**Hand-over after the visit to the van maker**

They need a dashboard light switch for a small 6 V delivery van: one knob, pulled for the lamps and turned to dim the instrument lighting. It goes to their assembly line and to spares, 150,000 a year. It is a cheap product, and cost decides between otherwise equal answers.

**What it must do**
- Pushed in is off. The first pull lights parking and rear lamps, the second adds headlamps. The rear lamps must not blink in between.
- Each position holds by itself. Steps are at least 3 mm, with 12 mm of travel at most. Leaving a position takes 10 to 30 N.
- Headlamps draw 15 A and the other lamps 3 A, often all night. The headlamp circuit may lose 0.15 V in the switch.
- Turning the knob by at least 240 degrees dims two 1.2 W panel bulbs to a third of their light or less, then puts them out. They burn only with the parking lamps.
- The feed is unfused. Live parts stay at least 1 mm from the shaft and any earthed metal.
- Drivers are rough: 100 N in or out, and 0.6 N·m against the ends of the turn.

**What it fits**
- The knob has an M4 thread. The harness has 6.3 x 0.8 mm push-on connectors, which need 8 mm of straight tab.
- The panel has a 16 mm hole. Behind it is a 1 mm lug with a hole for one M4 screw. On the lug's inner face that hole is 17.7 mm from the axis and 24.2 mm behind the panel; going back, the face leans 10 degrees away from the axis.
- Room: a 50 mm circle round the axis, and 70 mm from shaft tip to rear, pushed in.
- It sits dry, in a cab at up to 40 °C.

**Our side**
We have the usual shop for vehicle electrics: turning, winding, moulding, die casting, presswork, heading, plating, soldering and assembly. Suppliers cover fasteners, springs, rubber, ceramics, wire and strip.

## Design

**What the knob and the lamps ask for**

The feed contact carries 15 + 3 = 18 A, and the supply is only 6 V, so every joint counts. The same hand movement must switch cleanly, hold three positions and survive 100 N. Because the feed has no fuse, a live part that touches the body is a fire. I therefore keep all live parts on insulating mouldings and let the metal case carry only force.

**One axis, with the dimmer at the back**

The shaft slides for the lamps and turns for the dimmer. A dimmer beside the switch would need a drive between them. Its housing of about 22.7 mm beside a 24.2 mm case would also reach 12.1 + 22.7 = 34.8 mm from the axis, where the room ends at 25 mm. So the dimmer sits behind the switch, in a boss of the base. The length becomes 39 + 22.8 = 61.8 mm.

The shaft's inner end is a 4 mm square that slides in a rotor. At headlamps 7.8 mm of it still overlap the rotor, and 7.1 mm at the outer stop. The slider for the lamps is held lengthwise between a collar and a clip, but the shaft turns freely inside it.

A case wholly of phenolic would save a piece, but a bush could not be staked into it without a risk of cracks. I choose a phenolic base 40 mm across and a drawn steel can 0.6 mm thick.

**Fingers that are both contact and catch**

A ball and spring could hold the positions, with separate flat contacts. That adds pieces, and the switching point could drift from the catch. Instead, four bronze fingers press into V seats on a 13 mm square slider. The seats are 4 mm apart, and the crests between them are pointed.

Three fingers serve the feed, headlamps and parking lamps. The headlamp finger would push the slider sideways, so an idle fourth one faces it.

Each finger is 0.5 x 7 mm and is formed 5 degrees further in than it sits. That is 1.3 mm at the nose; at about 3.6 N/mm it presses with 4.8 N. Near a crest this grows to about 7 N, so the pull is 4 x 7 x tan(26° + 7°) = 18 N with greased contacts. I estimate 21 to 25 N for the push.

The flanks slope 26 degrees. Sliding home, the fingers give about 4 x 5 x tan(26° − 7°) = 7 N, against about 1 N of drag from the shaft seal. With 15 degree flanks only 2.8 N would remain, too little to trust.

**Brass that begins on a crest**

A brass bridge is folded round the slider and lies flush in it. Its tongues line both lit seats of the feed and parking fingers, but only the last seat of the headlamp finger. Each tongue ends at a crest, so the circuit changes as the slider is thrown over. The feed and parking fingers stay on brass during the second pull, so the rear lamps do not blink.

One finger is about 22 mm of bronze with 3.1 mm² of section, or 0.85 mΩ. At 18 A and 15 A the two fingers lose 15 and 13 mV, and the bridge's band about 8 mV. With rivets and clean contacts I estimate 0.05 V.

**A dimmer that goes out at the end**

The coil is 0.2 mm stainless wire in 50 turns over 275 degrees. The first four are soldered to a tag on the parking lamp rivet, so the panel bulbs depend on that circuit. The other 46 turns are 405 mm of wire, or about 9 Ω. Two 1.2 W bulbs are 15 Ω, so they keep 15/24 = 63% of their voltage and roughly a fifth of their light. A bronze wiper joins the coil to a slip ring. After 280 degrees it stands on bare ceramic, and the bulbs are out.

Garages fit stronger bulbs, so I look at 6 Ω of lamps, where the coil makes 6²/(4 x 6) = 1.5 W. Phenolic conducts poorly and would leave the heat under the live turns. Steatite is cheaper than alumina, but I estimate the base at 185 °C in a 40 °C cab, where phenolic bears about 150 °C. An alumina former spreads the heat round the ring, and the estimate falls to about 130 °C.

**Bush, bracket and the single screw**

The bush passes through a 1.5 mm steel bracket and the can, and its tail is staked inside. When the driver pushes hard, the can pulls at the staked lip: 100 N over π x 7 x 0.6 = 13 mm², or 8 MPa in shear. A rubber washer on the shaft softens the outer stop; another under the cap wipes the shaft.

The bracket follows the lug's 10 degree lean and has a drawn collar, which gives 3 mm of M4 thread. Alone, it would see 100 N x 16.4 mm / 5.25 mm³ = 310 MPa above the collar, close to the 355 MPa yield of S355. The 15.4 mm cap therefore also sits in the panel hole and steadies the switch.

**How 150,000 a year shapes the pieces**

- Can and cap are drawn from DC01 steel, each with one wall thickness and generous radii, and pierced afterwards.
- Shaft and bush are cold headed from C10C. The shaft's thread and groove are rolled.
- Bracket, blades, fingers, bridge, wiper and dimmer contacts are pressed from strip, mostly in progressive dies. Of these, the live springs are phosphor bronze and the other live parts brass.
- Base and slider are moulded in phenolic, which does not soften at a hot contact. Most of their walls need draft.
- Rotor and insulator are injection moulded in glass-filled PBT.
- Both seals are cut from NBR sheet.
- The carbon steel pieces are zinc plated.

We buy the alumina ring, the E-clip, two hollow case rivets, five contact rivets and the M4 x 5 screw.

**Building it from the back forwards**

1. Wind and cement the coil on its former, solder on the tag, and cement this set into the base. Add the dimmer contact.
2. Stake the wiper to the rotor, lay it in and cover it with the insulator.
3. Place fingers and blades, and rivet them through the base.
4. Fold the bridge round the slider. Put the slider, clip and buffer washer on the shaft. Grease this set and push it between the fingers.
5. Stake bush, bracket and can together. Add the seal, and crimp the cap into the bush.
6. Lower the can over the shaft, set the case rivets and start the mounting screw.

**Against the brief**

- **Positions and travel:** met, three seats, 4 mm steps (at least 3) and 8.7 mm in all (at most 12).
- **Rear lamps without a blink:** met by the layout of the bridge.
- **Knob force:** about 18 to 25 N by estimate, with grease; to be tested. Dry, the push can pass 30 N. The knob can be left balanced on a crest, over 0.4 to 0.7 mm greased and about 1 mm dry. A live contact may be only half made there, so this stays open: the fingers need a tighter bend at the nose, and the contact's heat on a crest must be tested. The grease is part of the design; its type and life are still to be settled.
- **Headlamp loss:** about 0.05 V by estimate; to be tested, as are the unplated contacts and the feed finger's warmth at 18 A.
- **Dimming:** 280 degrees against 240, then out, and lit only with the parking lamps: met. A fifth of the light is calculated and to be tested. The knob has about 12 degrees of lost motion at headlamps.
- **Live clearance:** met, at least 1.28 mm against 1 mm, even with the shaft pushed hard.
- **100 N:** the two case rivets see 24 MPa. The push also bends the can's 0.6 mm top and flange, whose stress must be worked out before release. The clip, loaded both in and out, and the insulator, which carries the push, are to be tested, as is the bracket, which depends on the panel hole.
- **0.6 N·m:** 26 MPa on the rotor's stop. The square's corners in the pocket are to be tested.
- **Room:** met, 61.8 mm long (of 70) and within a 44 mm circle (of 50), screw head included.
- **Connectors, knob, panel and lug:** met, with 9 mm of straight tab (8 needed), M4 threads, a 15.4 mm cap for the 16 mm hole, and the bracket's hole 17.7 mm from the axis and 24.2 mm behind the panel.
- **Cab at 40 °C:** the base's 130 °C is an estimate for 6 Ω of lamps; to be tested. With 1 A of filament bulbs the need is missed, as told below.
- **Volume:** every process suits it.
- **Cost:** not costed; piece, tooling and assembly prices are still to be worked out.

Two limits remain. The dimmer suits 6 V only, and a full 1 A of filament bulbs, whose resistance falls as they dim, would take the base to its heat limit even in a cool cab. Since garages do fit such bulbs, the dimmer must get a thermal cut-out that opens before the base reaches 150 °C. This need is missed: the model below has no cut-out, and I won't release the switch until it is in. Still to be worked out are a type that stays closed all night with the right bulbs, a place where it follows the heat of the base under the live turns, and its joints in the panel bulbs' circuit. Also, beyond 4.8 mm of pull the slider leaves the rotor's journal; a 0.5 mm chamfer on the journal leads it back on.

design.py (build123d, millimetres) builds the pieces and their assembly, and ends with product, the parts list, where each made piece names the folder of its shop programs. Its other words: bodies: what moves as one, the first standing still; joins: how the copies of a body hold; joints: a tree, each at 0 in the pose drawn; holds_by: the pair that keeps a setting, or hand, or load; flexible: thin and springy; stops: copies that meet at the end of a range; loops: pins that close a linkage; order: each copy with the way it comes from, and how far; show: about six seconds of the product at work; stands: false if it is held, hung or bolted down; mounted: what a wall, door or bench holds; set: formed after fitting; bends: pressed aside as the other moves; part_of: the larger machine; in_place: wound, tied or threaded where it sits; yearly: how many are made in a year; spec: the ratings, loads, sizes and flows of such a product.

FILE: design.py
"""Push-pull headlight switch (off, parking, headlamps) with a rotary panel dimmer.

Z runs along the shaft toward the knob, from the base's front face; X points to the bracket's long leg.
"""
from math import atan2, cos, degrees, radians, sin, sqrt, tan

from build123d import *


# Base
BASE_D, BASE_T, BASE_FLAT = 40, 7.2, 16
BOSS_D, BOSS_END = 22.7, -22.8
DRAFT, FINE_DRAFT = 1, 0.5
WELL_D, WELL_FLOOR = 18.6, -21  # room for the dimmer
FOOT_Z, FOOT_W, FOOT_R = -4, 7, 14.1  # pockets for the feet of the contacts
PLAY = 0.2  # round moulded and stamped pieces

# Terminals 30 feed, 56 headlamps, 58 parking and rear lamps, 58b panel lamps: the angle of the rivet, and the blade's swing about it
TERMINALS = {"30": (45, 0), "56": (-45, -45), "58": (225, 0), "58b": (180, 0)}
FEED, HEAD, TAIL, PANEL = (angle for angle, _ in TERMINALS.values())
IDLE = HEAD + 180  # a fourth finger without a blade balances finger 56, so that the slider rubs on no guide
RIVET_R, RIVET_D, RIVET_HEAD, RIVET_SET, RIVET_HOLE = 14.6, 2.5, 4.5, 3.8, 2.6
BLADE_W, BLADE_T, BLADE_HOLE, BLADE_HOLE_AT = 6.3, 0.8, 1.6, 3.8  # tab 6.3 x 0.8, DIN 46244
BLADE_L, BLADE_OUT, BLADE_BEND, BLADE_CHAMFER = 10.5, 4.1, 0.65, 0.9
BEVEL_L, BEVEL = 1, 12  # lead-in on both faces of the tip

# Can and its two rivets
CAN_D, CAN_H, CAN_T, CAN_CORNER, CAN_NECK = 24.2, 24.5, 0.6, 3.2, 2
FLANGE_D, FLANGE_FLAT = 36.4, 14.4
CASE_RIVET_R, CASE_RIVET_D, CASE_RIVET_HEAD, CASE_RIVET_SET, CASE_RIVET_HOLE = 16, 2.5, 3.8, 3.5, 2.6
CASE_GRIP, CASE_RECESS = 4.5, 4.4  # their heads are sunk in the base's back
CASE_RIVETS = [(0, CASE_RIVET_R), (0, -CASE_RIVET_R)]

# Bracket and mounting screw
BRACKET_W, BRACKET_T, BRACKET_BEND = 14, 1.5, 2.5
BRACKET_REACH, SPLAY, JOGGLE = 12.6, 10, 15
LEG, JOGGLE_L, TAB, TAB_CROWN, TAB_CORNER = 13.7, 2.5, 12, 12, 1.5
SCREW_D, SCREW_PITCH, SCREW_L, SCREW_AT, SCREW_GAP = 4, 0.7, 5, 5.1, 0.7  # supplied loose; in the van it clamps a 1 mm lug of the dashboard
COLLAR_H = 1.5  # drawn from a small pilot hole, for 3 mm of thread
PIP_D, PIP_AT = 2, 6.4  # keys the bracket to the can

# Bush, cap and seals
BUSH_D, BUSH_H, BUSH_Z = 17.2, 2.8, CAN_H + BRACKET_T
BUSH_BORE, SHANK_D, SHANK_HOLE, LIP_BORE, LIP_D, LIP_T = 4.1, 7, 7.1, 5.6, 8.6, 0.6
CAP_D, CAP_H, CAP_T, CAP_CORNER, CAP_HOLE = 15.4, 4, 0.5, 2, 5.6
CAP_GRIP, CAP_FLARE = 1.5, 0.35  # the cap's skirt flares inside the bush's rim, which is closed over it
CAP_Z = BUSH_Z + BUSH_H - CAP_GRIP
SEAL_D, SEAL_HOLE, SEAL_T, SEAL_SQUEEZE = 10, 3.9, 1, 0.15  # one washer wipes the greased shaft with about 1 N, the other only buffers the outer stop
SEAL_Z = CAP_Z + CAP_H - CAP_T - SEAL_T + SEAL_SQUEEZE

# Shaft
SHAFT_D, SHAFT_TIP, THREAD_L, THREAD_PITCH = 4, 39, 7, 0.7  # knob thread M4
SHAFT_END, SQUARE, SQUARE_CORNERS, SQUARE_POINT = -15, 4, 5.3, 0.8  # drives the rotor, with 7.8 still in it at headlamps
SHAFT_COLLAR_Z, SHAFT_COLLAR_D, SHAFT_COLLAR_T = 1.1, 6.5, 1.2
GROOVE_D, GROOVE_W, CLIP_T = 3.2, 0.65, 0.6  # for an E-clip DIN 6799 3.2

# Slider, bridge and fingers
STEP = 4  # off to parking, and parking to headlamps
OVERTRAVEL = 0.7  # from the last seat to the outer stop, so that the fingers always reach that seat
STROKE = 2 * STEP + OVERTRAVEL
CLIP_Z = CAN_H - CAN_T - LIP_T - STROKE - SEAL_T - CLIP_T
SLIDER_W, SLIDER_CORNER, SLIDER_L = 13, 2, CLIP_Z - FOOT_Z - PLAY / 2
SEAT_HEAD, SEAT_PARK, SEAT_OFF = (7.4 + n * STEP for n in range(3))  # along the slider
FLANK = 26  # each seat is a V, whose flanks run up to pointed crests half a step away
SEAT_DEPTH = STEP / 2 * tan(radians(FLANK))
BRIDGE_T, BRIDGE_BEND, BRIDGE_Z, BAND_W, BRIDGE_TAB, TONGUE_W = 0.5, 0.4, 1.2, 3.6, 2.8, 8
TONGUES = {0: 1, 90: 2, -90: 2}  # the seats that the bridge lines on each face of the slider, from terminal 56 round
FINGER_T, FINGER_BEND, NOSE_ANGLE, NOSE_FLANK = 0.5, 1, 50, 3.5
SLIT_W, SLIT_Z = 0.8, 0.5  # a finger is forked and lies on both flanks of its seat: four contact spots
FINGER_FREE = 5  # degrees that a free finger leans further in than it sits: 4.8 N each; greased, 18 N to pull the knob and 23 N to push it

# Dimmer
COIL_R, FORMER_D, WIRE, TURNS = 7.3, 2.6, 0.2, 50  # 9 ohms in stainless steel
TURN_R, COIL_H = (FORMER_D + WIRE) / 2, FORMER_D + 2 * WIRE
COIL_START, COIL_ARC = -12, 275  # from terminal 58: the first four turns lie on its tag
COIL_Z, COIL_TOP = WELL_FLOOR + COIL_H / 2, WELL_FLOOR + COIL_H
DIM_START, DIM_TURN = TAIL, 280  # the wiper starts over the tag, and ends beyond the last turn with the lamps out
WIPER_T, WIPER_BEND = 0.25, 1
WIPER_SLOPES = 5, 8  # the short prong is the steeper, so that its ring lies below the coil's top and 0.4 clear of the long prong
WIPER_FREE = 5.5, 4  # degrees that the long and the short prong are bent further than they sit: 1.1 mm and 0.9 N, 0.55 mm and 1.3 N
WIPER_BACK, WIPER_KNEE, PRONG_W, PRONG_Y, TRACK_R = -7.6, -4.4, 2.6, 2.9, 4.5
DOME_D, DOME_H, DOME_BLEND = 1, 0.2, 0.3  # low and rounded, so that spring strip takes them without cracking
DOMES = [(sqrt(r**2 - PRONG_Y**2), y) for r, y in ((COIL_R, -PRONG_Y), (TRACK_R, PRONG_Y))]
COIL_DROP, RING_DROP = ((x - WIPER_KNEE) * tan(radians(slope)) + DOME_H + WIPER_T for (x, _), slope in zip(DOMES, WIPER_SLOPES))
WIPER_ANGLE = degrees(atan2(-PRONG_Y, DOMES[0][0]))
ROTOR_Z, ROTOR_TOP = COIL_TOP + COIL_DROP, SHAFT_COLLAR_Z - 1.5 * PLAY  # its journal reaches up into the slider
ROTOR_D, ROTOR_T, HUB_D, JOURNAL_D, PIVOT_D = 15.6, 1.5, 11, 9, 2.6
JOURNAL_LEAD = 0.5  # the slider leaves the journal at headlamps, and this chamfer leads it back on
POCKET, POCKET_LAND = SQUARE + 0.35, 8  # without draft where the square bears with the lamps on; below that it narrows to 4.2 at the floor
PEGS, PEG_D, PEG_HOLE, PEG_HEAD, PEG_HEAD_H = [(-6.25, 1.6), (-6.25, -1.6)], 1.4, 1.5, 2.2, 0.4
LUG_W, LUG_R, STOP_H = 2.6, 7.6, 2
RING_D, RING_HOLE, LINK_W, LINK_R, EYE_D, CONTACT_T, CONTACT_BEND = 10.8, 3.6, 3, 9.3, 6, 0.5, 0.5
PAD_Z, TAG_Z, TOE_R = ROTOR_Z - RING_DROP - CONTACT_T, WELL_FLOOR - CONTACT_T, 6
INSULATOR_D, INSULATOR_T, EAR_W, EAR_R = 21.4, 1.5, 5, 13.5
GATE_FLAT, GATE_ANGLE = INSULATOR_D / 2 - 0.6, -90  # a flat on the insulator's rim keeps the gate's stub off its seat
LEDGE_Z = FOOT_Z - INSULATOR_T - 0.15  # the wiper lifts the insulator to the feet; its seat is deeper, so that it never props them

UP, DOWN = (Align.CENTER, Align.CENTER, Align.MIN), (Align.CENTER, Align.CENTER, Align.MAX)
OUT = (Align.MIN, Align.CENTER)


def run(start, *legs):
    """Corners of a line of legs, each a length and a heading."""
    corners = [start]
    for length, heading in legs:
        x, z = corners[-1]
        corners.append((x + length * cos(radians(heading)), z + length * sin(radians(heading))))
    return corners


def track(seats, sunk):
    """A face of the slider from the bridge's band through so many seats to the next crest, at a depth under the surface."""
    r, drop, start = SLIDER_W / 2, sunk / cos(radians(FLANK)), SEAT_HEAD - STEP / 2
    waves = [(r - drop - SEAT_DEPTH * (n % 2), start + n * STEP / 2) for n in range(1, 2 * seats + 1)]
    return [(r - sunk, BRIDGE_Z), (r - sunk, start - sunk * tan(radians(FLANK / 2))), *waves]


def tongue_line(seats):
    """A tongue of the bridge; the corner of its end is the crest."""
    *line, end = track(seats, BRIDGE_T / 2)
    return [*line, run(end, (BRIDGE_T / 2 * tan(radians(FLANK)), 90 - FLANK))[1]]


def link_line(start, low, high):
    """A strip from the bottom of the well, up its wall, to a rivet."""
    return run((start, low + CONTACT_T / 2), (LINK_R - start, 0), (high - low, 90), (RIVET_R + EYE_D / 2 - LINK_R, 0))


# Mid-lines of the bent strips
BRACKET_LINE = run((-BRACKET_W / 2, CAN_H + BRACKET_T / 2), (BRACKET_W / 2 + BRACKET_REACH, 0),
                   (LEG, SPLAY - 90), (JOGGLE_L, SPLAY + JOGGLE - 90), (TAB, SPLAY - 90))
BLADE_LINE = run((-BLADE_W / 2, -BLADE_T / 2), (BLADE_W / 2 + BLADE_OUT - BLADE_T / 2, 0), (BLADE_L - BLADE_T / 2, -90))
NOSE_X = SLIDER_W / 2 - SEAT_DEPTH + (FINGER_BEND + FINGER_T) / cos(radians(FLANK)) - (FINGER_BEND + FINGER_T / 2) / cos(radians(NOSE_ANGLE))
NOSE = (NOSE_X, FOOT_Z + SEAT_OFF)
KNEE, FINGER_TIP = (run(NOSE, (NOSE_FLANK, way * (90 - NOSE_ANGLE)))[1] for way in (-1, 1))
FINGER_LINE = [(FOOT_R + FOOT_W / 2, FOOT_Z + FINGER_T / 2), (KNEE[0], FOOT_Z + FINGER_T / 2), KNEE, NOSE, FINGER_TIP]
CONTACT_LINE, TAG_LINE = link_line(-RING_D / 2, PAD_Z, FOOT_Z), link_line(TOE_R, TAG_Z, FOOT_Z - CONTACT_T)
WIPER_LINES = [run((WIPER_BACK, -WIPER_T / 2), (WIPER_KNEE - WIPER_BACK, 0), (COIL_R - WIPER_KNEE + PRONG_W, -slope)) for slope in WIPER_SLOPES]
BAND, BAND_BEND = SLIDER_W - BRIDGE_T, SLIDER_CORNER - BRIDGE_T
BRIDGE_LINE = run((-BAND / 2, BRIDGE_TAB - BAND / 2), (BRIDGE_TAB, -90), (BAND, 0), (BAND, 90), (BAND, 180), (BRIDGE_TAB, -90))
OPEN_END = -BAND / 2 - BRIDGE_TAB + 0.75  # the tabs before they are folded, less the bend's deduction
OPEN_BRIDGE_LINE = [(OPEN_END, -BAND / 2), *BRIDGE_LINE[2:4], (OPEN_END, BAND / 2)]

# The bracket's tapped hole: on the outer face of the tab, Z outward
SCREW_X, SCREW_Z = run(BRACKET_LINE[-2], (SCREW_AT, SPLAY - 90), (BRACKET_T / 2, SPLAY))[-1]
SCREW_SEAT = Location((SCREW_X, 0, SCREW_Z), (0, 90 - SPLAY, 0))


def strip(corners, thickness, bend):
    """The edge view of a strip that is bent along a mid-line, with the inner radius bend."""
    with BuildSketch() as edge:
        with BuildLine():
            FilletPolyline(*corners, radius=bend + thickness / 2)
        trace(line_width=thickness)
    return edge.sketch


def flatted(diameter, flat, corner):
    """A disc with a flat toward the bracket."""
    with BuildSketch() as disc:
        Circle(diameter / 2)
        with Locations((flat, 0)):
            Rectangle(diameter, diameter, align=OUT, mode=Mode.SUBTRACT)
        fillet(disc.vertices().group_by(Axis.X)[-1], corner)
    return disc.sketch


def turned(*corners):
    """A solid of revolution through corners (r, z), or (r, z, fillet)."""
    with BuildPart() as solid:
        with BuildSketch(Plane.XZ) as section:
            Polygon(*(c[:2] for c in corners), align=None)
            for r, z, *radius in corners:
                if radius:
                    fillet(section.vertices().sort_by_distance((r, z, 0))[0], *radius)
        revolve(axis=Axis.Z)
    return solid.part


def blade_place(angle, swing):
    return Rot(0, 0, angle) * Location((RIVET_R, 0, -BASE_T), (0, 0, swing))


def make_base():
    with BuildPart() as base:
        extrude(flatted(BASE_D, BASE_FLAT, 1.5), -BASE_T, taper=DRAFT)
        with BuildSketch(Plane.XY.offset(-BASE_T)):
            Circle(BOSS_D / 2)
        extrude(amount=BOSS_END + BASE_T, taper=DRAFT)
        fillet(base.edges().group_by(Axis.Z)[0], 0.5)
        with BuildSketch(*(Plane(blade_place(*t)) for t in TERMINALS.values())):  # ribs that keep the blades from turning
            with Locations((1, 0)), GridLocations(0, BLADE_W + PLAY + 1.2, 1, 2):
                Rectangle(2, 1.2)
        extrude(amount=-BLADE_T)
        extrude(flatted(FLANGE_D + 2 * PLAY, FLANGE_FLAT + PLAY, 1), -CAN_T, mode=Mode.SUBTRACT)  # the flange lies flush
        for angle in (FEED, HEAD, TAIL, PANEL, IDLE):  # pockets for the feet; the coil's tag lies under finger 58
            floor = FOOT_Z - CONTACT_T if angle == TAIL else FOOT_Z
            with BuildSketch(Plane.XY.offset(floor)), PolarLocations(FOOT_R / 2, 1, angle):
                SlotCenterToCenter(FOOT_R, FOOT_W + PLAY)
            extrude(amount=-floor, taper=-DRAFT, mode=Mode.SUBTRACT)
        with BuildSketch(Plane.XY.offset(LEDGE_Z)):  # keyed seat of the insulator
            Circle((INSULATOR_D + PLAY) / 2)
            Rectangle(EAR_R + PLAY, EAR_W + PLAY, align=OUT)
        extrude(amount=-LEDGE_Z, taper=-DRAFT, mode=Mode.SUBTRACT)
        with BuildSketch(Plane.XY.offset(LEDGE_Z)):  # well of the dimmer
            Circle(WELL_D / 2)
        extrude(amount=WELL_FLOOR - LEDGE_Z, taper=DRAFT, mode=Mode.SUBTRACT)
        with BuildSketch(Plane.XY.offset(WELL_FLOOR)):  # pad under the dimmer contact, whose arm keys the coil's former
            Circle(COIL_R - COIL_H / 2 - PLAY)
            Rectangle(WELL_D / 2, LINK_W + PLAY, rotation=PANEL, align=OUT)
            Circle((PIVOT_D + PLAY) / 2, mode=Mode.SUBTRACT)
        extrude(amount=PAD_Z - WELL_FLOOR)
        for angle, floor in ((PANEL, PAD_Z), (TAIL, TAG_Z)):  # channels for the dimmer's two leads
            with BuildSketch(Plane.XY.offset(floor)), PolarLocations(TOE_R - PLAY / 2, 1, angle):
                Rectangle(LINK_R - TOE_R + CONTACT_T / 2 + PLAY, LINK_W + PLAY, align=OUT)
            extrude(amount=LEDGE_Z - floor, taper=-FINE_DRAFT, mode=Mode.SUBTRACT)
        with Locations(blade_place(IDLE, 0)):  # seat for the head of the fourth finger's rivet
            Cylinder(RIVET_HEAD / 2 + PLAY, BLADE_T, align=DOWN)
        with BuildSketch(Plane.XY.offset(-BASE_T - BLADE_T)):  # rivet holes, on tapered pins
            with Locations(*CASE_RIVETS):
                Circle(CASE_RIVET_HOLE / 2)
            with Locations(*(Rot(0, 0, a) * Pos(RIVET_R, 0) for a in (FEED, HEAD, TAIL, PANEL, IDLE))):
                Circle(RIVET_HOLE / 2)
        extrude(amount=BASE_T + BLADE_T, taper=-FINE_DRAFT, mode=Mode.SUBTRACT)
        with BuildSketch(Plane.XY.offset(-CASE_GRIP)), Locations(*CASE_RIVETS):
            Circle(CASE_RECESS / 2)
        extrude(amount=CASE_GRIP - BASE_T, taper=-DRAFT, mode=Mode.SUBTRACT)
    return base.part


def make_can():
    r, inner = CAN_D / 2, CAN_D / 2 - CAN_T
    with BuildPart() as can:
        add(turned((0, CAN_H), (r, CAN_H, CAN_CORNER), (r, 0, CAN_NECK), (BASE_D / 2, 0), (BASE_D / 2, -CAN_T),
                   (inner, -CAN_T, CAN_NECK + CAN_T), (inner, CAN_H - CAN_T, CAN_CORNER - CAN_T), (0, CAN_H - CAN_T)))
        extrude(flatted(FLANGE_D, FLANGE_FLAT, 1), CAN_H, both=True, mode=Mode.INTERSECT)
        Hole(SHANK_HOLE / 2)
        with Locations((PIP_AT, 0)):
            Hole((PIP_D + 0.1) / 2)
        with Locations(*CASE_RIVETS):
            Hole(CASE_RIVET_HOLE / 2)
    return can.part


def tab_end():
    """The bracket's outline beyond the screw."""
    with BuildSketch() as end:
        Rectangle(TAB, BRACKET_W, align=OUT)
        with Locations((TAB - SCREW_AT - TAB_CROWN, 0)):
            Circle(TAB_CROWN, mode=Mode.INTERSECT)
        fillet(end.vertices().filter_by(lambda v: v.X > 1 and abs(v.Y) > 1), TAB_CORNER)
    return end.sketch


def make_bracket():
    with BuildPart() as bracket:
        extrude(Plane.XZ * strip(BRACKET_LINE, BRACKET_T, BRACKET_BEND), BRACKET_W / 2, both=True)
        with BuildSketch(SCREW_SEAT):  # the tab's end is crowned
            Rectangle(TAB, BRACKET_W, align=OUT)
            add(tab_end(), mode=Mode.SUBTRACT)
        extrude(amount=-BRACKET_T, mode=Mode.SUBTRACT)
        with BuildSketch(Plane.XY.offset(CAN_H)):  # the end under the bush is a half circle
            Rectangle(BRACKET_W, BRACKET_W, rotation=180, align=OUT)
            Circle(BRACKET_W / 2, mode=Mode.SUBTRACT)
            Circle(SHANK_HOLE / 2)
        extrude(amount=BRACKET_T, mode=Mode.SUBTRACT)
        with Locations((PIP_AT, 0, CAN_H)):
            Cylinder(PIP_D / 2, CAN_T, align=DOWN)
        with Locations((PIP_AT, 0, BUSH_Z)):
            Cylinder(PIP_D / 2, CAN_T, align=DOWN, mode=Mode.SUBTRACT)
        with Locations(SCREW_SEAT):  # drawn collar, tapped M4
            Cylinder((SCREW_D + BRACKET_T) / 2, BRACKET_T + COLLAR_H, align=DOWN)
            Cylinder(SCREW_D / 2, BRACKET_T + COLLAR_H, align=DOWN, mode=Mode.SUBTRACT)
    return bracket.part


def bush_outline(staked=True):
    """From the bore's mouth under the seal, round the outside, to its other end."""
    r, top, inside = BUSH_D / 2, BUSH_Z + BUSH_H, CAN_H - CAN_T
    lip = LIP_T * (LIP_D**2 - LIP_BORE**2) / (SHANK_D**2 - LIP_BORE**2)
    tail = ([(SHANK_D / 2, inside), (LIP_D / 2, inside), (LIP_D / 2, inside - LIP_T), (LIP_BORE / 2, inside - LIP_T)] if staked
            else [(SHANK_D / 2, inside - lip), (LIP_BORE / 2, inside - lip)])
    skirt = CAP_D / 2 + CAP_FLARE
    rim = ([(skirt, CAP_Z), (CAP_D / 2, top), (r - 0.4, top), (r, top - 0.4)] if staked  # closed over the cap's flare
           else [(skirt + 0.03, CAP_Z), (skirt + 0.07, top + 0.5), (r, top + 0.5)])
    return [(BUSH_BORE / 2, SEAL_Z), (SEAL_D / 2, SEAL_Z), (SEAL_D / 2 + 0.5, CAP_Z), *rim, (r, BUSH_Z + 0.2), (r - 0.2, BUSH_Z),
            (SHANK_D / 2, BUSH_Z), *tail, (LIP_BORE / 2, inside), (BUSH_BORE / 2, inside)]


def make_bush(staked=True):
    return turned(*bush_outline(staked))


def make_cap():
    r, inner = CAP_D / 2, CAP_D / 2 - CAP_T
    return turned((CAP_HOLE / 2, CAP_H), (r, CAP_H, CAP_CORNER), (r, CAP_GRIP), (r + CAP_FLARE, 0), (inner + CAP_FLARE, 0), (inner, CAP_GRIP),
                  (inner, CAP_H - CAP_T, CAP_CORNER - CAP_T), (CAP_HOLE / 2, CAP_H - CAP_T))


def make_seal():
    with BuildPart() as seal:
        Cylinder(SEAL_D / 2, SEAL_T, align=UP)
        Hole(SEAL_HOLE / 2)
    return seal.part


def make_shaft():
    with BuildPart() as shaft:
        with Locations((0, 0, SHAFT_END)):  # the pointed square that drives the rotor
            Cylinder(SQUARE_CORNERS / 2, SHAFT_COLLAR_Z - SHAFT_END, align=UP)
            chamfer(shaft.edges().sort_by(Axis.Z)[0], SQUARE_POINT)
            Box(SQUARE, SQUARE, SHAFT_COLLAR_Z - SHAFT_END, align=UP, mode=Mode.INTERSECT)
        with Locations((0, 0, SHAFT_COLLAR_Z)):
            Cylinder(SHAFT_COLLAR_D / 2, SHAFT_COLLAR_T, align=UP)
            Cylinder(SHAFT_D / 2, SHAFT_TIP - SHAFT_COLLAR_Z, align=UP)
        chamfer(shaft.edges().sort_by(Axis.Z)[-1], 0.5)
        with BuildSketch(Plane.XY.offset(CLIP_Z + CLIP_T)):
            Circle(SHAFT_D)
            Circle(GROOVE_D / 2, mode=Mode.SUBTRACT)
        extrude(amount=-GROOVE_W, mode=Mode.SUBTRACT)
    return shaft.part

def make_slider():
    """All four faces have the three seats, in which the fingers hold the switch; the bridge lies flush in three of them."""
    collar = SHAFT_COLLAR_Z - FOOT_Z
    with BuildPart() as slider:
        for r, z in [(SLIDER_W / 2 - 0.6, 0), (SLIDER_W / 2, BRIDGE_Z - 2 * PLAY), *track(3, 0)[1:]]:  # from a lead-in for the fingers
            with BuildSketch(Plane.XY.offset(z)):
                RectangleRounded(2 * r, 2 * r, SLIDER_CORNER)
        loft(ruled=True)
        split(bisect_by=Plane.XY.offset(SLIDER_L), keep=Keep.BOTTOM)
        with BuildSketch(Plane.XY.offset(BRIDGE_Z - PLAY / 2)):  # groove for the bridge's band
            Circle(SLIDER_W)
            RectangleRounded(BAND - BRIDGE_T, BAND - BRIDGE_T, BAND_BEND, mode=Mode.SUBTRACT)
        extrude(amount=BAND_W + 2 * PLAY, mode=Mode.SUBTRACT)
        for angle, seats in TONGUES.items():  # beds for its tongues
            *bed, crest = track(seats, BRIDGE_T)
            end = run(crest, (1.5 * PLAY, 90))[1]
            with BuildSketch(Plane.XZ.rotated((0, 0, angle))) as cut:
                Polygon(*bed, crest, end, (SLIDER_W, end[1]), (SLIDER_W, BRIDGE_Z), align=None)
                fillet([cut.vertices().sort_by_distance((*corner, 0))[0] for corner in bed[1::2]], BRIDGE_BEND)
            extrude(amount=SLIDER_W, both=True, mode=Mode.SUBTRACT)
        with BuildSketch(Plane.XY.offset(SLIDER_L)):
            Circle((SHAFT_D + PLAY) / 2)
        extrude(amount=-SLIDER_L, taper=-FINE_DRAFT, mode=Mode.SUBTRACT)
        Cylinder((SHAFT_COLLAR_D + 2 * PLAY) / 2, collar + SHAFT_COLLAR_T + PLAY / 2, align=UP, mode=Mode.SUBTRACT)
        with BuildSketch(Plane.XY.offset(collar)):  # room for the rotor's journal
            Circle(JOURNAL_D / 2 + PLAY)
        extrude(amount=-collar, taper=-FINE_DRAFT, mode=Mode.SUBTRACT)
    return slider.part


def make_bridge(folded=True):
    """A band round the slider. Its short tongue lines the last seat of finger 56, the long ones both lit seats of fingers 30 and 58."""
    with BuildPart() as bridge:
        extrude(Pos(0, 0, BRIDGE_Z) * strip(BRIDGE_LINE if folded else OPEN_BRIDGE_LINE, BRIDGE_T, BAND_BEND), BAND_W, (0, 0, 1))
        for angle, seats in TONGUES.items():
            extrude(Plane.XZ.rotated((0, 0, angle)) * strip(tongue_line(seats), BRIDGE_T, BRIDGE_BEND), TONGUE_W / 2, both=True)
    return bridge.part


def make_finger():
    with BuildPart() as finger:
        extrude(Plane.XZ * strip(FINGER_LINE, FINGER_T, FINGER_BEND), FOOT_W / 2, both=True)
        across = finger.edges().filter_by(lambda e: abs(e.length - FINGER_T) < 0.01)
        fillet(across.sort_by(Axis.Z)[-2:], 0.5)
        with BuildSketch():
            with Locations((FOOT_R / 2, 0)):
                SlotCenterToCenter(FOOT_R, FOOT_W)
            with Locations((RIVET_R, 0)):
                Circle(RIVET_HOLE / 2, mode=Mode.SUBTRACT)
        extrude(amount=CAN_H, both=True, mode=Mode.INTERSECT)
        with BuildSketch(Plane.YZ):
            SlotCenterPoint((0, CAN_H), (0, SLIT_Z), SLIT_W)
        extrude(amount=FOOT_R, mode=Mode.SUBTRACT)
    return finger.part


def make_blade():
    with BuildPart() as blade:
        extrude(Plane.XZ * strip(BLADE_LINE, BLADE_T, BLADE_BEND), BLADE_W / 2, both=True)
        chamfer(blade.edges().filter_by(Axis.X).group_by(Axis.Z)[0], BLADE_CHAMFER)
        with BuildSketch():
            Circle(BLADE_W / 2)
            Rectangle(BLADE_OUT, BLADE_W, align=OUT)
            Circle(RIVET_HOLE / 2, mode=Mode.SUBTRACT)
        extrude(amount=-BLADE_L, mode=Mode.INTERSECT)
        with Locations(Location((BLADE_OUT, 0, BLADE_HOLE_AT - BLADE_L), (0, 90, 0))):
            Hole(BLADE_HOLE / 2, BLADE_T)
        with BuildSketch(Plane.XZ):
            for x, inward in ((BLADE_OUT, -1), (BLADE_OUT - BLADE_T, 1)):
                Polygon((x, BEVEL_L - BLADE_L), (x, -BLADE_L), (x + inward * BEVEL_L * tan(radians(BEVEL)), -BLADE_L), align=None)
        extrude(amount=BLADE_W, both=True, mode=Mode.SUBTRACT)
    return blade.part


def make_link(line, ring=False):
    """The dimmer contact, a slip ring under the wiper that leads to terminal 58b; or without the ring, the coil's tag from terminal 58."""
    with BuildPart() as link:
        extrude(Plane.XZ * strip(line, CONTACT_T, CONTACT_BEND), RING_D / 2, both=True)
        with BuildSketch():
            Rectangle(RIVET_R, LINK_W, align=OUT)
            if ring:
                Circle(RING_D / 2)
                Circle(RING_HOLE / 2, mode=Mode.SUBTRACT)
            with Locations((RIVET_R, 0)):
                Circle(EYE_D / 2)
                Circle(RIVET_HOLE / 2, mode=Mode.SUBTRACT)
        extrude(amount=BOSS_END, mode=Mode.INTERSECT)
    return link.part


def make_dimmer_contact():
    return make_link(CONTACT_LINE, ring=True)


def make_coil_tag():
    return make_link(TAG_LINE)


def make_former():
    """An open ceramic ring that carries the coil. It stands on its two square ends, and the wiper runs off the coil on to the longer one."""
    with BuildPart() as former:
        with Locations((0, 0, COIL_Z)):
            Torus(COIL_R, FORMER_D / 2)
        with BuildSketch(Plane.XZ.rotated((0, 0, COIL_START - 2))), Locations((COIL_R, COIL_Z)):
            RectangleRounded(COIL_H, COIL_H, 1)  # the wiper's short prong passes over the inner edge
        revolve(axis=-Axis.Z, revolution_arc=360 - COIL_ARC - 4)
        with BuildSketch():
            Rectangle(WELL_D, LINK_W + 2 * PLAY, rotation=PANEL - TAIL, align=OUT)
        extrude(amount=BOSS_END, mode=Mode.SUBTRACT)
    return former.part


def coil_path():
    """The wire's centre line, in half turns over and under the former."""
    step = COIL_ARC / TURNS / 2
    ends = [Vector(COIL_R - TURN_R * (-1) ** k, 0, COIL_Z).rotate(Axis.Z, COIL_START + k * step) for k in range(2 * TURNS + 1)]
    with BuildLine() as path:
        for k, (a, b) in enumerate(zip(ends, ends[1:])):
            ThreePointArc(a, (a + b) / 2 + (0, 0, (b - a).length / 2 * (-1) ** k), b)
    return path.wire()


def make_coil():
    """Wound tight on the former and cemented to it, with the tops of the turns left bare for the wiper."""
    path = coil_path()
    with BuildPart() as coil:
        with BuildSketch(path ^ 0):
            Circle(WIRE / 2)
        sweep(path=path)
    return coil.part


def make_wiper():
    """The long prong rides on the coil, the short one on the ring of the dimmer contact."""
    r = DOME_D / 2
    dome = turned((0, -DOME_H), (r, -DOME_H, DOME_BLEND), (r + DOME_H, 0, DOME_BLEND), (DOME_D, 0), (DOME_D, WIPER_T), (0, WIPER_T))
    with BuildPart() as wiper:
        for line, side in zip(WIPER_LINES, (-1, 1)):
            extrude(Plane.XZ * strip(line, WIPER_T, WIPER_BEND), ROTOR_D / 2, (0, side, 0))
        with BuildSketch() as plan:
            with Locations((WIPER_BACK, 0)):
                Rectangle(WIPER_KNEE - WIPER_BACK - 0.5, 2 * PRONG_Y + PRONG_W, align=OUT)
            fillet(plan.vertices().group_by(Axis.X)[0], 2)
            for x, y in DOMES:
                SlotCenterPoint(((x + WIPER_KNEE) / 2, y), (x, y), PRONG_W)
                with Locations((WIPER_KNEE, y)):
                    Rectangle(1.2, PRONG_W)
            with Locations(*PEGS):
                Circle(PEG_HOLE / 2, mode=Mode.SUBTRACT)
        extrude(amount=-2 * COIL_DROP, mode=Mode.INTERSECT)
        for (x, y), slope in zip(DOMES, WIPER_SLOPES):  # contact domes
            for z, mode in ((-WIPER_T / 2, Mode.ADD), (WIPER_T / 2, Mode.SUBTRACT)):
                with Locations(Location((WIPER_KNEE, 0, -WIPER_T / 2), (0, slope, 0))), Locations((x - WIPER_KNEE, y, z)):
                    add(dome, mode=mode)
    return wiper.part


def make_rotor(staked=True):
    shoulder, top = FOOT_Z - INSULATOR_T - ROTOR_Z, ROTOR_TOP - ROTOR_Z
    with BuildPart() as rotor:
        Cylinder(ROTOR_D / 2, ROTOR_T, align=UP)
        with BuildSketch(Plane.XY.offset(ROTOR_T)):
            Circle(HUB_D / 2)
        extrude(amount=shoulder - ROTOR_T, taper=DRAFT)
        fillet(rotor.edges().group_by(Axis.Z)[2].sort_by(SortBy.RADIUS)[0], 0.6)
        with BuildSketch(Plane.XY.offset(shoulder - PLAY)):  # stop lug
            Rectangle(LUG_R, LUG_W, rotation=WIPER_ANGLE, align=OUT)
        extrude(amount=ROTOR_T - shoulder + PLAY, taper=-FINE_DRAFT)
        with BuildSketch(Plane.XY.offset(shoulder)):
            Circle(JOURNAL_D / 2)
        extrude(amount=top - shoulder - JOURNAL_LEAD, taper=FINE_DRAFT)
        extrude(rotor.faces().sort_by(Axis.Z)[-1], JOURNAL_LEAD, taper=45)
        with BuildSketch(Plane.XY.offset(top - POCKET_LAND)) as pocket:  # the shaft's square slides in this pocket
            RectangleRounded(POCKET, POCKET, 0.3)
        extrude(amount=SHAFT_END - ROTOR_TOP + POCKET_LAND - 1.5 * PLAY, taper=FINE_DRAFT, mode=Mode.SUBTRACT)
        extrude(pocket.sketch, POCKET_LAND, mode=Mode.SUBTRACT)
        with BuildSketch(Plane.XY.offset(top - 0.5)):  # funnel
            RectangleRounded(POCKET, POCKET, 0.3)
        extrude(amount=0.5, taper=-40, mode=Mode.SUBTRACT)
        with BuildSketch():
            Circle(PIVOT_D / 2)
        extrude(amount=WELL_FLOOR + 1.5 * PLAY - ROTOR_Z, taper=FINE_DRAFT)
        with Locations(*PEGS):  # heat-staked over the wiper
            Cylinder(PEG_D / 2, WIPER_T + (0 if staked else PEG_HEAD_H * (PEG_HEAD / PEG_D) ** 2), align=DOWN)
            if staked:
                with Locations((0, 0, -WIPER_T)):
                    Cylinder(PEG_HEAD / 2, PEG_HEAD_H, align=DOWN)
    return rotor.part


def make_insulator():
    with BuildPart() as insulator:
        with BuildSketch():
            add(flatted(INSULATOR_D, GATE_FLAT, 1), rotation=GATE_ANGLE)
            Rectangle(EAR_R, EAR_W, align=OUT)
            Circle((JOURNAL_D + 1.5 * PLAY) / 2, mode=Mode.SUBTRACT)
            for angle in (TAIL, PANEL):  # notches for the dimmer's two leads
                with PolarLocations(COIL_R + 1, 1, angle):
                    Rectangle(FOOT_W, LINK_W + 2 * PLAY, align=OUT, mode=Mode.SUBTRACT)
        extrude(amount=-INSULATOR_T)
        with BuildSketch(Plane.XY.offset(-INSULATOR_T)):  # stop for the rotor's lug
            Polygon((0, 0), *(run((0, 0), (2 * LUG_R, a))[1] for a in (DIM_START + DIM_TURN, DIM_START)), align=None)
            Circle(LUG_R, mode=Mode.INTERSECT)
            Circle(HUB_D / 2 + PLAY, mode=Mode.SUBTRACT)
            for angle in (DIM_START, DIM_START + DIM_TURN):
                Rectangle(2 * LUG_R, LUG_W + 0.04, rotation=angle, align=OUT, mode=Mode.SUBTRACT)
        extrude(amount=-STOP_H)
    return insulator.part


def make_case_rivet():
    """Tubular rivet DIN 7340 as set, with the rolled end on top."""
    r, bore, head, rolled = CASE_RIVET_D / 2, CASE_RIVET_D / 2 - 0.3, CASE_RIVET_HEAD / 2, CASE_RIVET_SET / 2
    return turned((bore, 0.6, 0.35), (rolled, 0.6, 0.35), (rolled, 0), (r, 0), (r, -CASE_GRIP), (head, -CASE_GRIP),
                  (head, -CASE_GRIP - 0.3), (bore, -CASE_GRIP - 0.3, 0.25))


def make_contact_rivet():
    """Semi-tubular rivet as set, with the head on top; its solid shank carries the current, and the finger's preload keeps it taut."""
    r, head, rolled, end = RIVET_D / 2, RIVET_HEAD / 2, RIVET_SET / 2, -(FINGER_T + FOOT_Z + BASE_T + BLADE_T)
    return turned((0, 0.8), (head, 0.8, 0.6), (head, 0), (r, 0), (r, end), (rolled, end), (rolled, end - 0.5, 0.35),
                  (r - 0.4, end - 0.5, 0.35), (r - 0.4, end + 0.4), (0, end + 0.4))


def make_screw():
    """Slotted cheese head screw ISO 1207."""
    with BuildPart() as screw:
        add(turned((0, 2.6), (3.5, 2.6, 0.5), (3.5, 0), (SCREW_D / 2, 0), (SCREW_D / 2, 0.4 - SCREW_L), (SCREW_D / 2 - 0.4, -SCREW_L), (0, -SCREW_L)))
        with Locations((0, 0, 2.6)):
            Box(8, 1.2, 1.1, align=DOWN, mode=Mode.SUBTRACT)
    return screw.part


def make_clip():
    """E-clip DIN 6799."""
    with BuildPart() as clip:
        Cylinder(3.5, CLIP_T, align=UP)
        Hole(GROOVE_D / 2)
        with Locations((2.5, 0)):
            Box(5, 2.7, 2, mode=Mode.SUBTRACT)
    return clip.part


if __name__ == "__main__":
    switch = Location(Plane((0, 0, BASE_D / 2), x_dir=(0, -1, 0), z_dir=(-1, 0, 0)))
    carriage = switch * Location((0, 0, FOOT_Z), (0, 0, HEAD))
    dimmer = switch * Rot(0, 0, DIM_START - WIPER_ANGLE)
    finger, blade, seal = make_finger(), make_blade(), make_seal()
    rivet, case_rivet = make_contact_rivet(), make_case_rivet()
    assembly = Compound(children=[
        switch * make_base(),  # Base-1
        switch * make_can(),  # Can-1
        switch * make_bracket(),  # Bracket-1
        switch * make_bush(),  # Bush-1
        switch * Pos(0, 0, CAP_Z) * make_cap(),  # Cap-1
        switch * SCREW_SEAT * Location((0, 0, SCREW_GAP), (0, 0, 20)) * make_screw(),  # Mounting screw-1
        *[switch * Pos(x, y) * case_rivet for x, y in CASE_RIVETS],  # Case rivet
        *[switch * blade_place(*t) * blade for t in TERMINALS.values()],  # Blade
        *[switch * Rot(0, 0, a) * finger for a in (FEED, HEAD, TAIL, IDLE)],  # Contact finger
        *[switch * Rot(0, 0, a) * Pos(RIVET_R, 0, FOOT_Z + FINGER_T) * rivet for a, _ in TERMINALS.values()],  # Contact rivet
        switch * blade_place(IDLE, 0) * Location((0, 0, -BLADE_T), (180, 0, 0)) * rivet,  # Contact rivet-5
        dimmer * make_shaft(),  # Shaft-1
        dimmer * Pos(0, 0, CLIP_Z) * make_clip(),  # Clip-1
        switch * Pos(0, 0, SEAL_Z) * seal,  # Seal-1
        switch * Pos(0, 0, CLIP_Z + CLIP_T) * seal,  # Seal-2
        carriage * make_slider(),  # Slider-1
        carriage * make_bridge(),  # Contact bridge-1
        switch * Pos(0, 0, FOOT_Z) * make_insulator(),  # Insulator-1
        dimmer * Pos(0, 0, ROTOR_Z) * make_rotor(),  # Rotor-1
        dimmer * Pos(0, 0, ROTOR_Z) * make_wiper(),  # Wiper-1
        switch * Rot(0, 0, TAIL) * make_coil(),  # Dimmer coil-1
        switch * Rot(0, 0, TAIL) * make_former(),  # Coil former-1
        switch * Rot(0, 0, TAIL) * make_coil_tag(),  # Coil tag-1
        switch * Rot(0, 0, PANEL) * make_dimmer_contact(),  # Dimmer contact-1
    ])

ON_AXIS, PULL, PUSH = [0, 0, BASE_D / 2], [-1, 0, 0], [1, 0, 0]
FINGERS = [f"Contact finger-{n}" for n in (1, 2, 3, 4)]
product = {
    "name": "Push-pull headlight switch with panel dimmer",
    "yearly": 150000,
    "pieces": {
        "Base": {"folder": "base", "material": "bakelite", "finish": "black plastic"},
        "Can": {"folder": "can", "material": "steel DC01", "finish": "zinc steel"},
        "Bracket": {"folder": "bracket", "material": "structural steel S355", "finish": "zinc steel"},
        "Bush": {"folder": "bush", "material": "cold-heading steel C10C", "finish": "zinc steel", "set": True},
        "Cap": {"folder": "cap", "material": "steel DC01", "finish": "zinc steel"},
        "Shaft": {"folder": "shaft", "material": "cold-heading steel C10C", "finish": "zinc steel"},
        "Seal": {"folder": "seal", "material": "rubber NBR", "finish": "black rubber"},  # Seal-2 is a buffer and seals nothing
        "Slider": {"folder": "slider", "material": "bakelite", "finish": "#5a3a28 plastic"},
        "Contact bridge": {"folder": "contact_bridge", "material": "brass C260", "finish": "brass", "set": True},
        "Contact finger": {"folder": "contact_finger", "material": "phosphor bronze", "finish": "bronze", "flexible": True},
        "Blade": {"folder": "blade", "material": "brass C260", "finish": "brass"},
        "Insulator": {"folder": "insulator", "material": "PBT-GF30 V0", "finish": "#e6dfc8 plastic"},
        "Rotor": {"folder": "rotor", "material": "PBT-GF30 V0", "finish": "#e6dfc8 plastic", "set": True},
        "Wiper": {"folder": "wiper", "material": "phosphor bronze", "finish": "bronze", "flexible": True},
        "Dimmer coil": {"folder": "dimmer_coil", "material": "stainless steel 304", "finish": "stainless steel", "flexible": True},
        # Ceramics are bought to size. Alumina spreads the heat of a few live turns round the whole ring, which spares the base under it
        "Coil former": {"bought": "ceramic resistor core, open ring 17.6 x 3, alumina C795 (IEC 60672)", "material": "ceramic", "finish": "white ceramic", "grams": 0.9},
        "Coil tag": {"folder": "coil_tag", "material": "brass C260", "finish": "brass"},
        "Dimmer contact": {"folder": "dimmer_contact", "material": "brass C260", "finish": "brass"},
        "Mounting screw": {"bought": "slotted cheese head screw ISO 1207 M4 x 5, with locking patch", "material": "zinc steel", "finish": "zinc steel", "grams": 1.1,
                           "threads": [{"male": True, "d": SCREW_D, "pitch": SCREW_PITCH, "from": [0, 0, 0], "to": [0, 0, -SCREW_L]}]},
        "Case rivet": {"bought": "tubular rivet 2.5 x 0.3 x 6, DIN 7340, brass", "material": "brass", "finish": "brass", "grams": 0.12},
        "Contact rivet": {"bought": "semi-tubular rivet 2.5 x 6, oval head, brass", "material": "brass", "finish": "brass", "grams": 0.28},
        "Clip": {"bought": "DIN6799 3.2"},
    },
    "bodies": {"case": ["Base-1"], "rotor": ["Rotor-1", "Wiper-1"], "shaft": ["Shaft-1", "Clip-1", "Seal-2"], "slider": ["Slider-1", "Contact bridge-1"]},
    "joins": [
        ["Bush-1", "Can-1", "stake"], ["Bush-1", "Bracket-1", "stake"], ["Cap-1", "Bush-1", "crimp"],
        *([f"Case rivet-{n}", piece, "stake"] for n in (1, 2) for piece in ("Can-1", "Base-1")),
        *([f"Contact rivet-{n}", piece, "stake"] for n, inner in enumerate([*FINGERS[:3], "Dimmer contact-1"], 1) for piece in (inner, "Base-1", f"Blade-{n}")),
        ["Contact rivet-3", "Coil tag-1", "stake"], ["Contact rivet-5", "Contact finger-4", "stake"], ["Contact rivet-5", "Base-1", "stake"],
        ["Rotor-1", "Wiper-1", "stake"], ["Seal-2", "Shaft-1", "press"],
        ["Contact bridge-1", "Slider-1", "crimp"],  # two tabs are folded round the slider, and its groove takes the thrust
        ["Dimmer coil-1", "Coil former-1", "glue"],  # wound on tight, and bedded in ceramic cement
        ["Dimmer coil-1", "Coil tag-1", "solder"],  # its first four turns are soldered to the tag's toe
        ["Coil former-1", "Base-1", "glue"],  # a dab of heat-proof cement under each end
    ],
    "joints": [
        # Both prongs of the wiper and the shaft's seal hold the dimmer by friction; one pair is named
        {"name": "dim", "type": "hinge", "on": "case", "moves": "rotor", "at": ON_AXIS, "axis": PULL, "range": [0, DIM_TURN], "holds_by": ["Wiper-1", "Dimmer contact-1"]},
        # The shaft is guided by the bush as well as the rotor, and its three seats lie at 0, STEP and 2 x STEP
        {"name": "pull", "type": "slide", "on": "rotor", "moves": "shaft", "at": ON_AXIS, "axis": PULL, "range": [0, STROKE]},
        # All four fingers catch in the seats of slider and bridge, and keep the slider from turning; one pair is named
        {"name": "contacts", "type": "slide", "on": "case", "moves": "slider", "at": ON_AXIS, "axis": PULL, "holds_by": ["Contact finger-2", "Slider-1"]},
    ],
    "loops": [{"between": ["shaft", "slider"], "at": [-FOOT_Z - SLIDER_L / 2, 0, BASE_D / 2], "axis": PULL}],
    "stops": [
        {"joint": "pull", "at": 0, "between": ["Slider-1", "Insulator-1"]}, {"joint": "pull", "at": STROKE, "between": ["Seal-2", "Bush-1"]},
        {"joint": "dim", "at": 0, "between": ["Rotor-1", "Insulator-1"]}, {"joint": "dim", "at": DIM_TURN, "between": ["Rotor-1", "Insulator-1"]},
    ],
    "bends": [*([f, p] for f in FINGERS for p in ("Slider-1", "Contact bridge-1")), ["Wiper-1", "Dimmer coil-1"], ["Wiper-1", "Coil former-1"]],  # fingers and prongs are drawn as they sit, not free

    "order": [
        {"put": ["Base-1"]},
        {"group": "element", "steps": [{"put": ["Coil former-1"]}, {"put": ["Dimmer coil-1"], "in_place": "wound"}, {"put": ["Coil tag-1"], "from": PUSH, "travel": 20}]},
        {"put": ["@element"], "from": PULL, "travel": 25},
        {"put": ["Dimmer contact-1"], "from": PULL, "travel": 25},
        {"group": "dimmer", "steps": [{"put": ["Rotor-1"]}, {"put": ["Wiper-1"], "from": PUSH, "travel": 8}]},
        {"put": ["@dimmer"], "from": PULL, "travel": 25},
        {"put": ["Insulator-1"], "from": PULL, "travel": 10},
        {"put": FINGERS, "from": PULL, "travel": 20},
        {"put": [f"Blade-{n}" for n in (1, 2, 3, 4)], "from": PUSH, "travel": 20},
        {"put": [f"Contact rivet-{n}" for n in (1, 2, 3, 4)], "from": PULL, "travel": 20},
        {"put": ["Contact rivet-5"], "from": PUSH, "travel": 20},
        {"group": "carriage", "steps": [{"put": ["Slider-1"]}, {"put": ["Contact bridge-1"], "from": [0, -1, -1], "travel": 15}]},
        {"group": "plunger", "steps": [{"put": ["Shaft-1"]}, {"put": ["@carriage"], "from": PULL, "travel": 45},
                                       {"put": ["Clip-1"], "from": [0, cos(radians(DIM_START - WIPER_ANGLE)), -sin(radians(DIM_START - WIPER_ANGLE))], "travel": 10},
                                       {"put": ["Seal-2"], "from": PULL, "travel": 30}]},
        {"put": ["@plunger"], "from": PULL, "travel": 30},  # with contact grease on the slider and the shaft
        {"group": "cover", "steps": [{"put": ["Can-1"]}, {"put": ["Bracket-1"], "from": PULL, "travel": 30}, {"put": ["Bush-1"], "from": PULL, "travel": 8},
                                     {"put": ["Seal-1"], "from": PULL, "travel": 5}, {"put": ["Cap-1"], "from": PULL, "travel": 6}]},
        {"put": ["@cover"], "from": PULL, "travel": 45},
        {"put": ["Case rivet-1", "Case rivet-2"], "from": PUSH, "travel": 25},
        {"put": ["Mounting screw-1"], "from": [-sin(radians(SPLAY)), -cos(radians(SPLAY)), 0], "travel": 8},
    ],
    "show": [{"move": {"pull": STEP}, "seconds": 1}, {"move": {"pull": 2 * STEP}, "seconds": 1}, {"move": {"dim": DIM_TURN}, "seconds": 1.5},
             {"move": {"dim": 0}, "seconds": 1.5}, {"move": {"pull": 0}, "seconds": 1}],
    "stands": False, "mounted": ["Bracket-1"], "part_of": "van dashboard",  # the cap also sits in the dashboard's hole, and the bracket needs that support
    # The watts are those of the lamps that it switches: terminal 58b carries under 1 A, and the fuses are the van's
    "spec": {"volts": 6, "watts": 108, "size": [SHAFT_TIP - BOSS_END, None, BASE_D], "mates": [["Shaft-1", "M4"], ["Bracket-1", "M4"]],
             "work": [{"drive": "pull", "by": "hand", "out": "contacts", "travel": STROKE}],
             "loads": [{"joint": "pull", "newtons": 100}, {"joint": "dim", "newton_metres": 0.6}]},
}
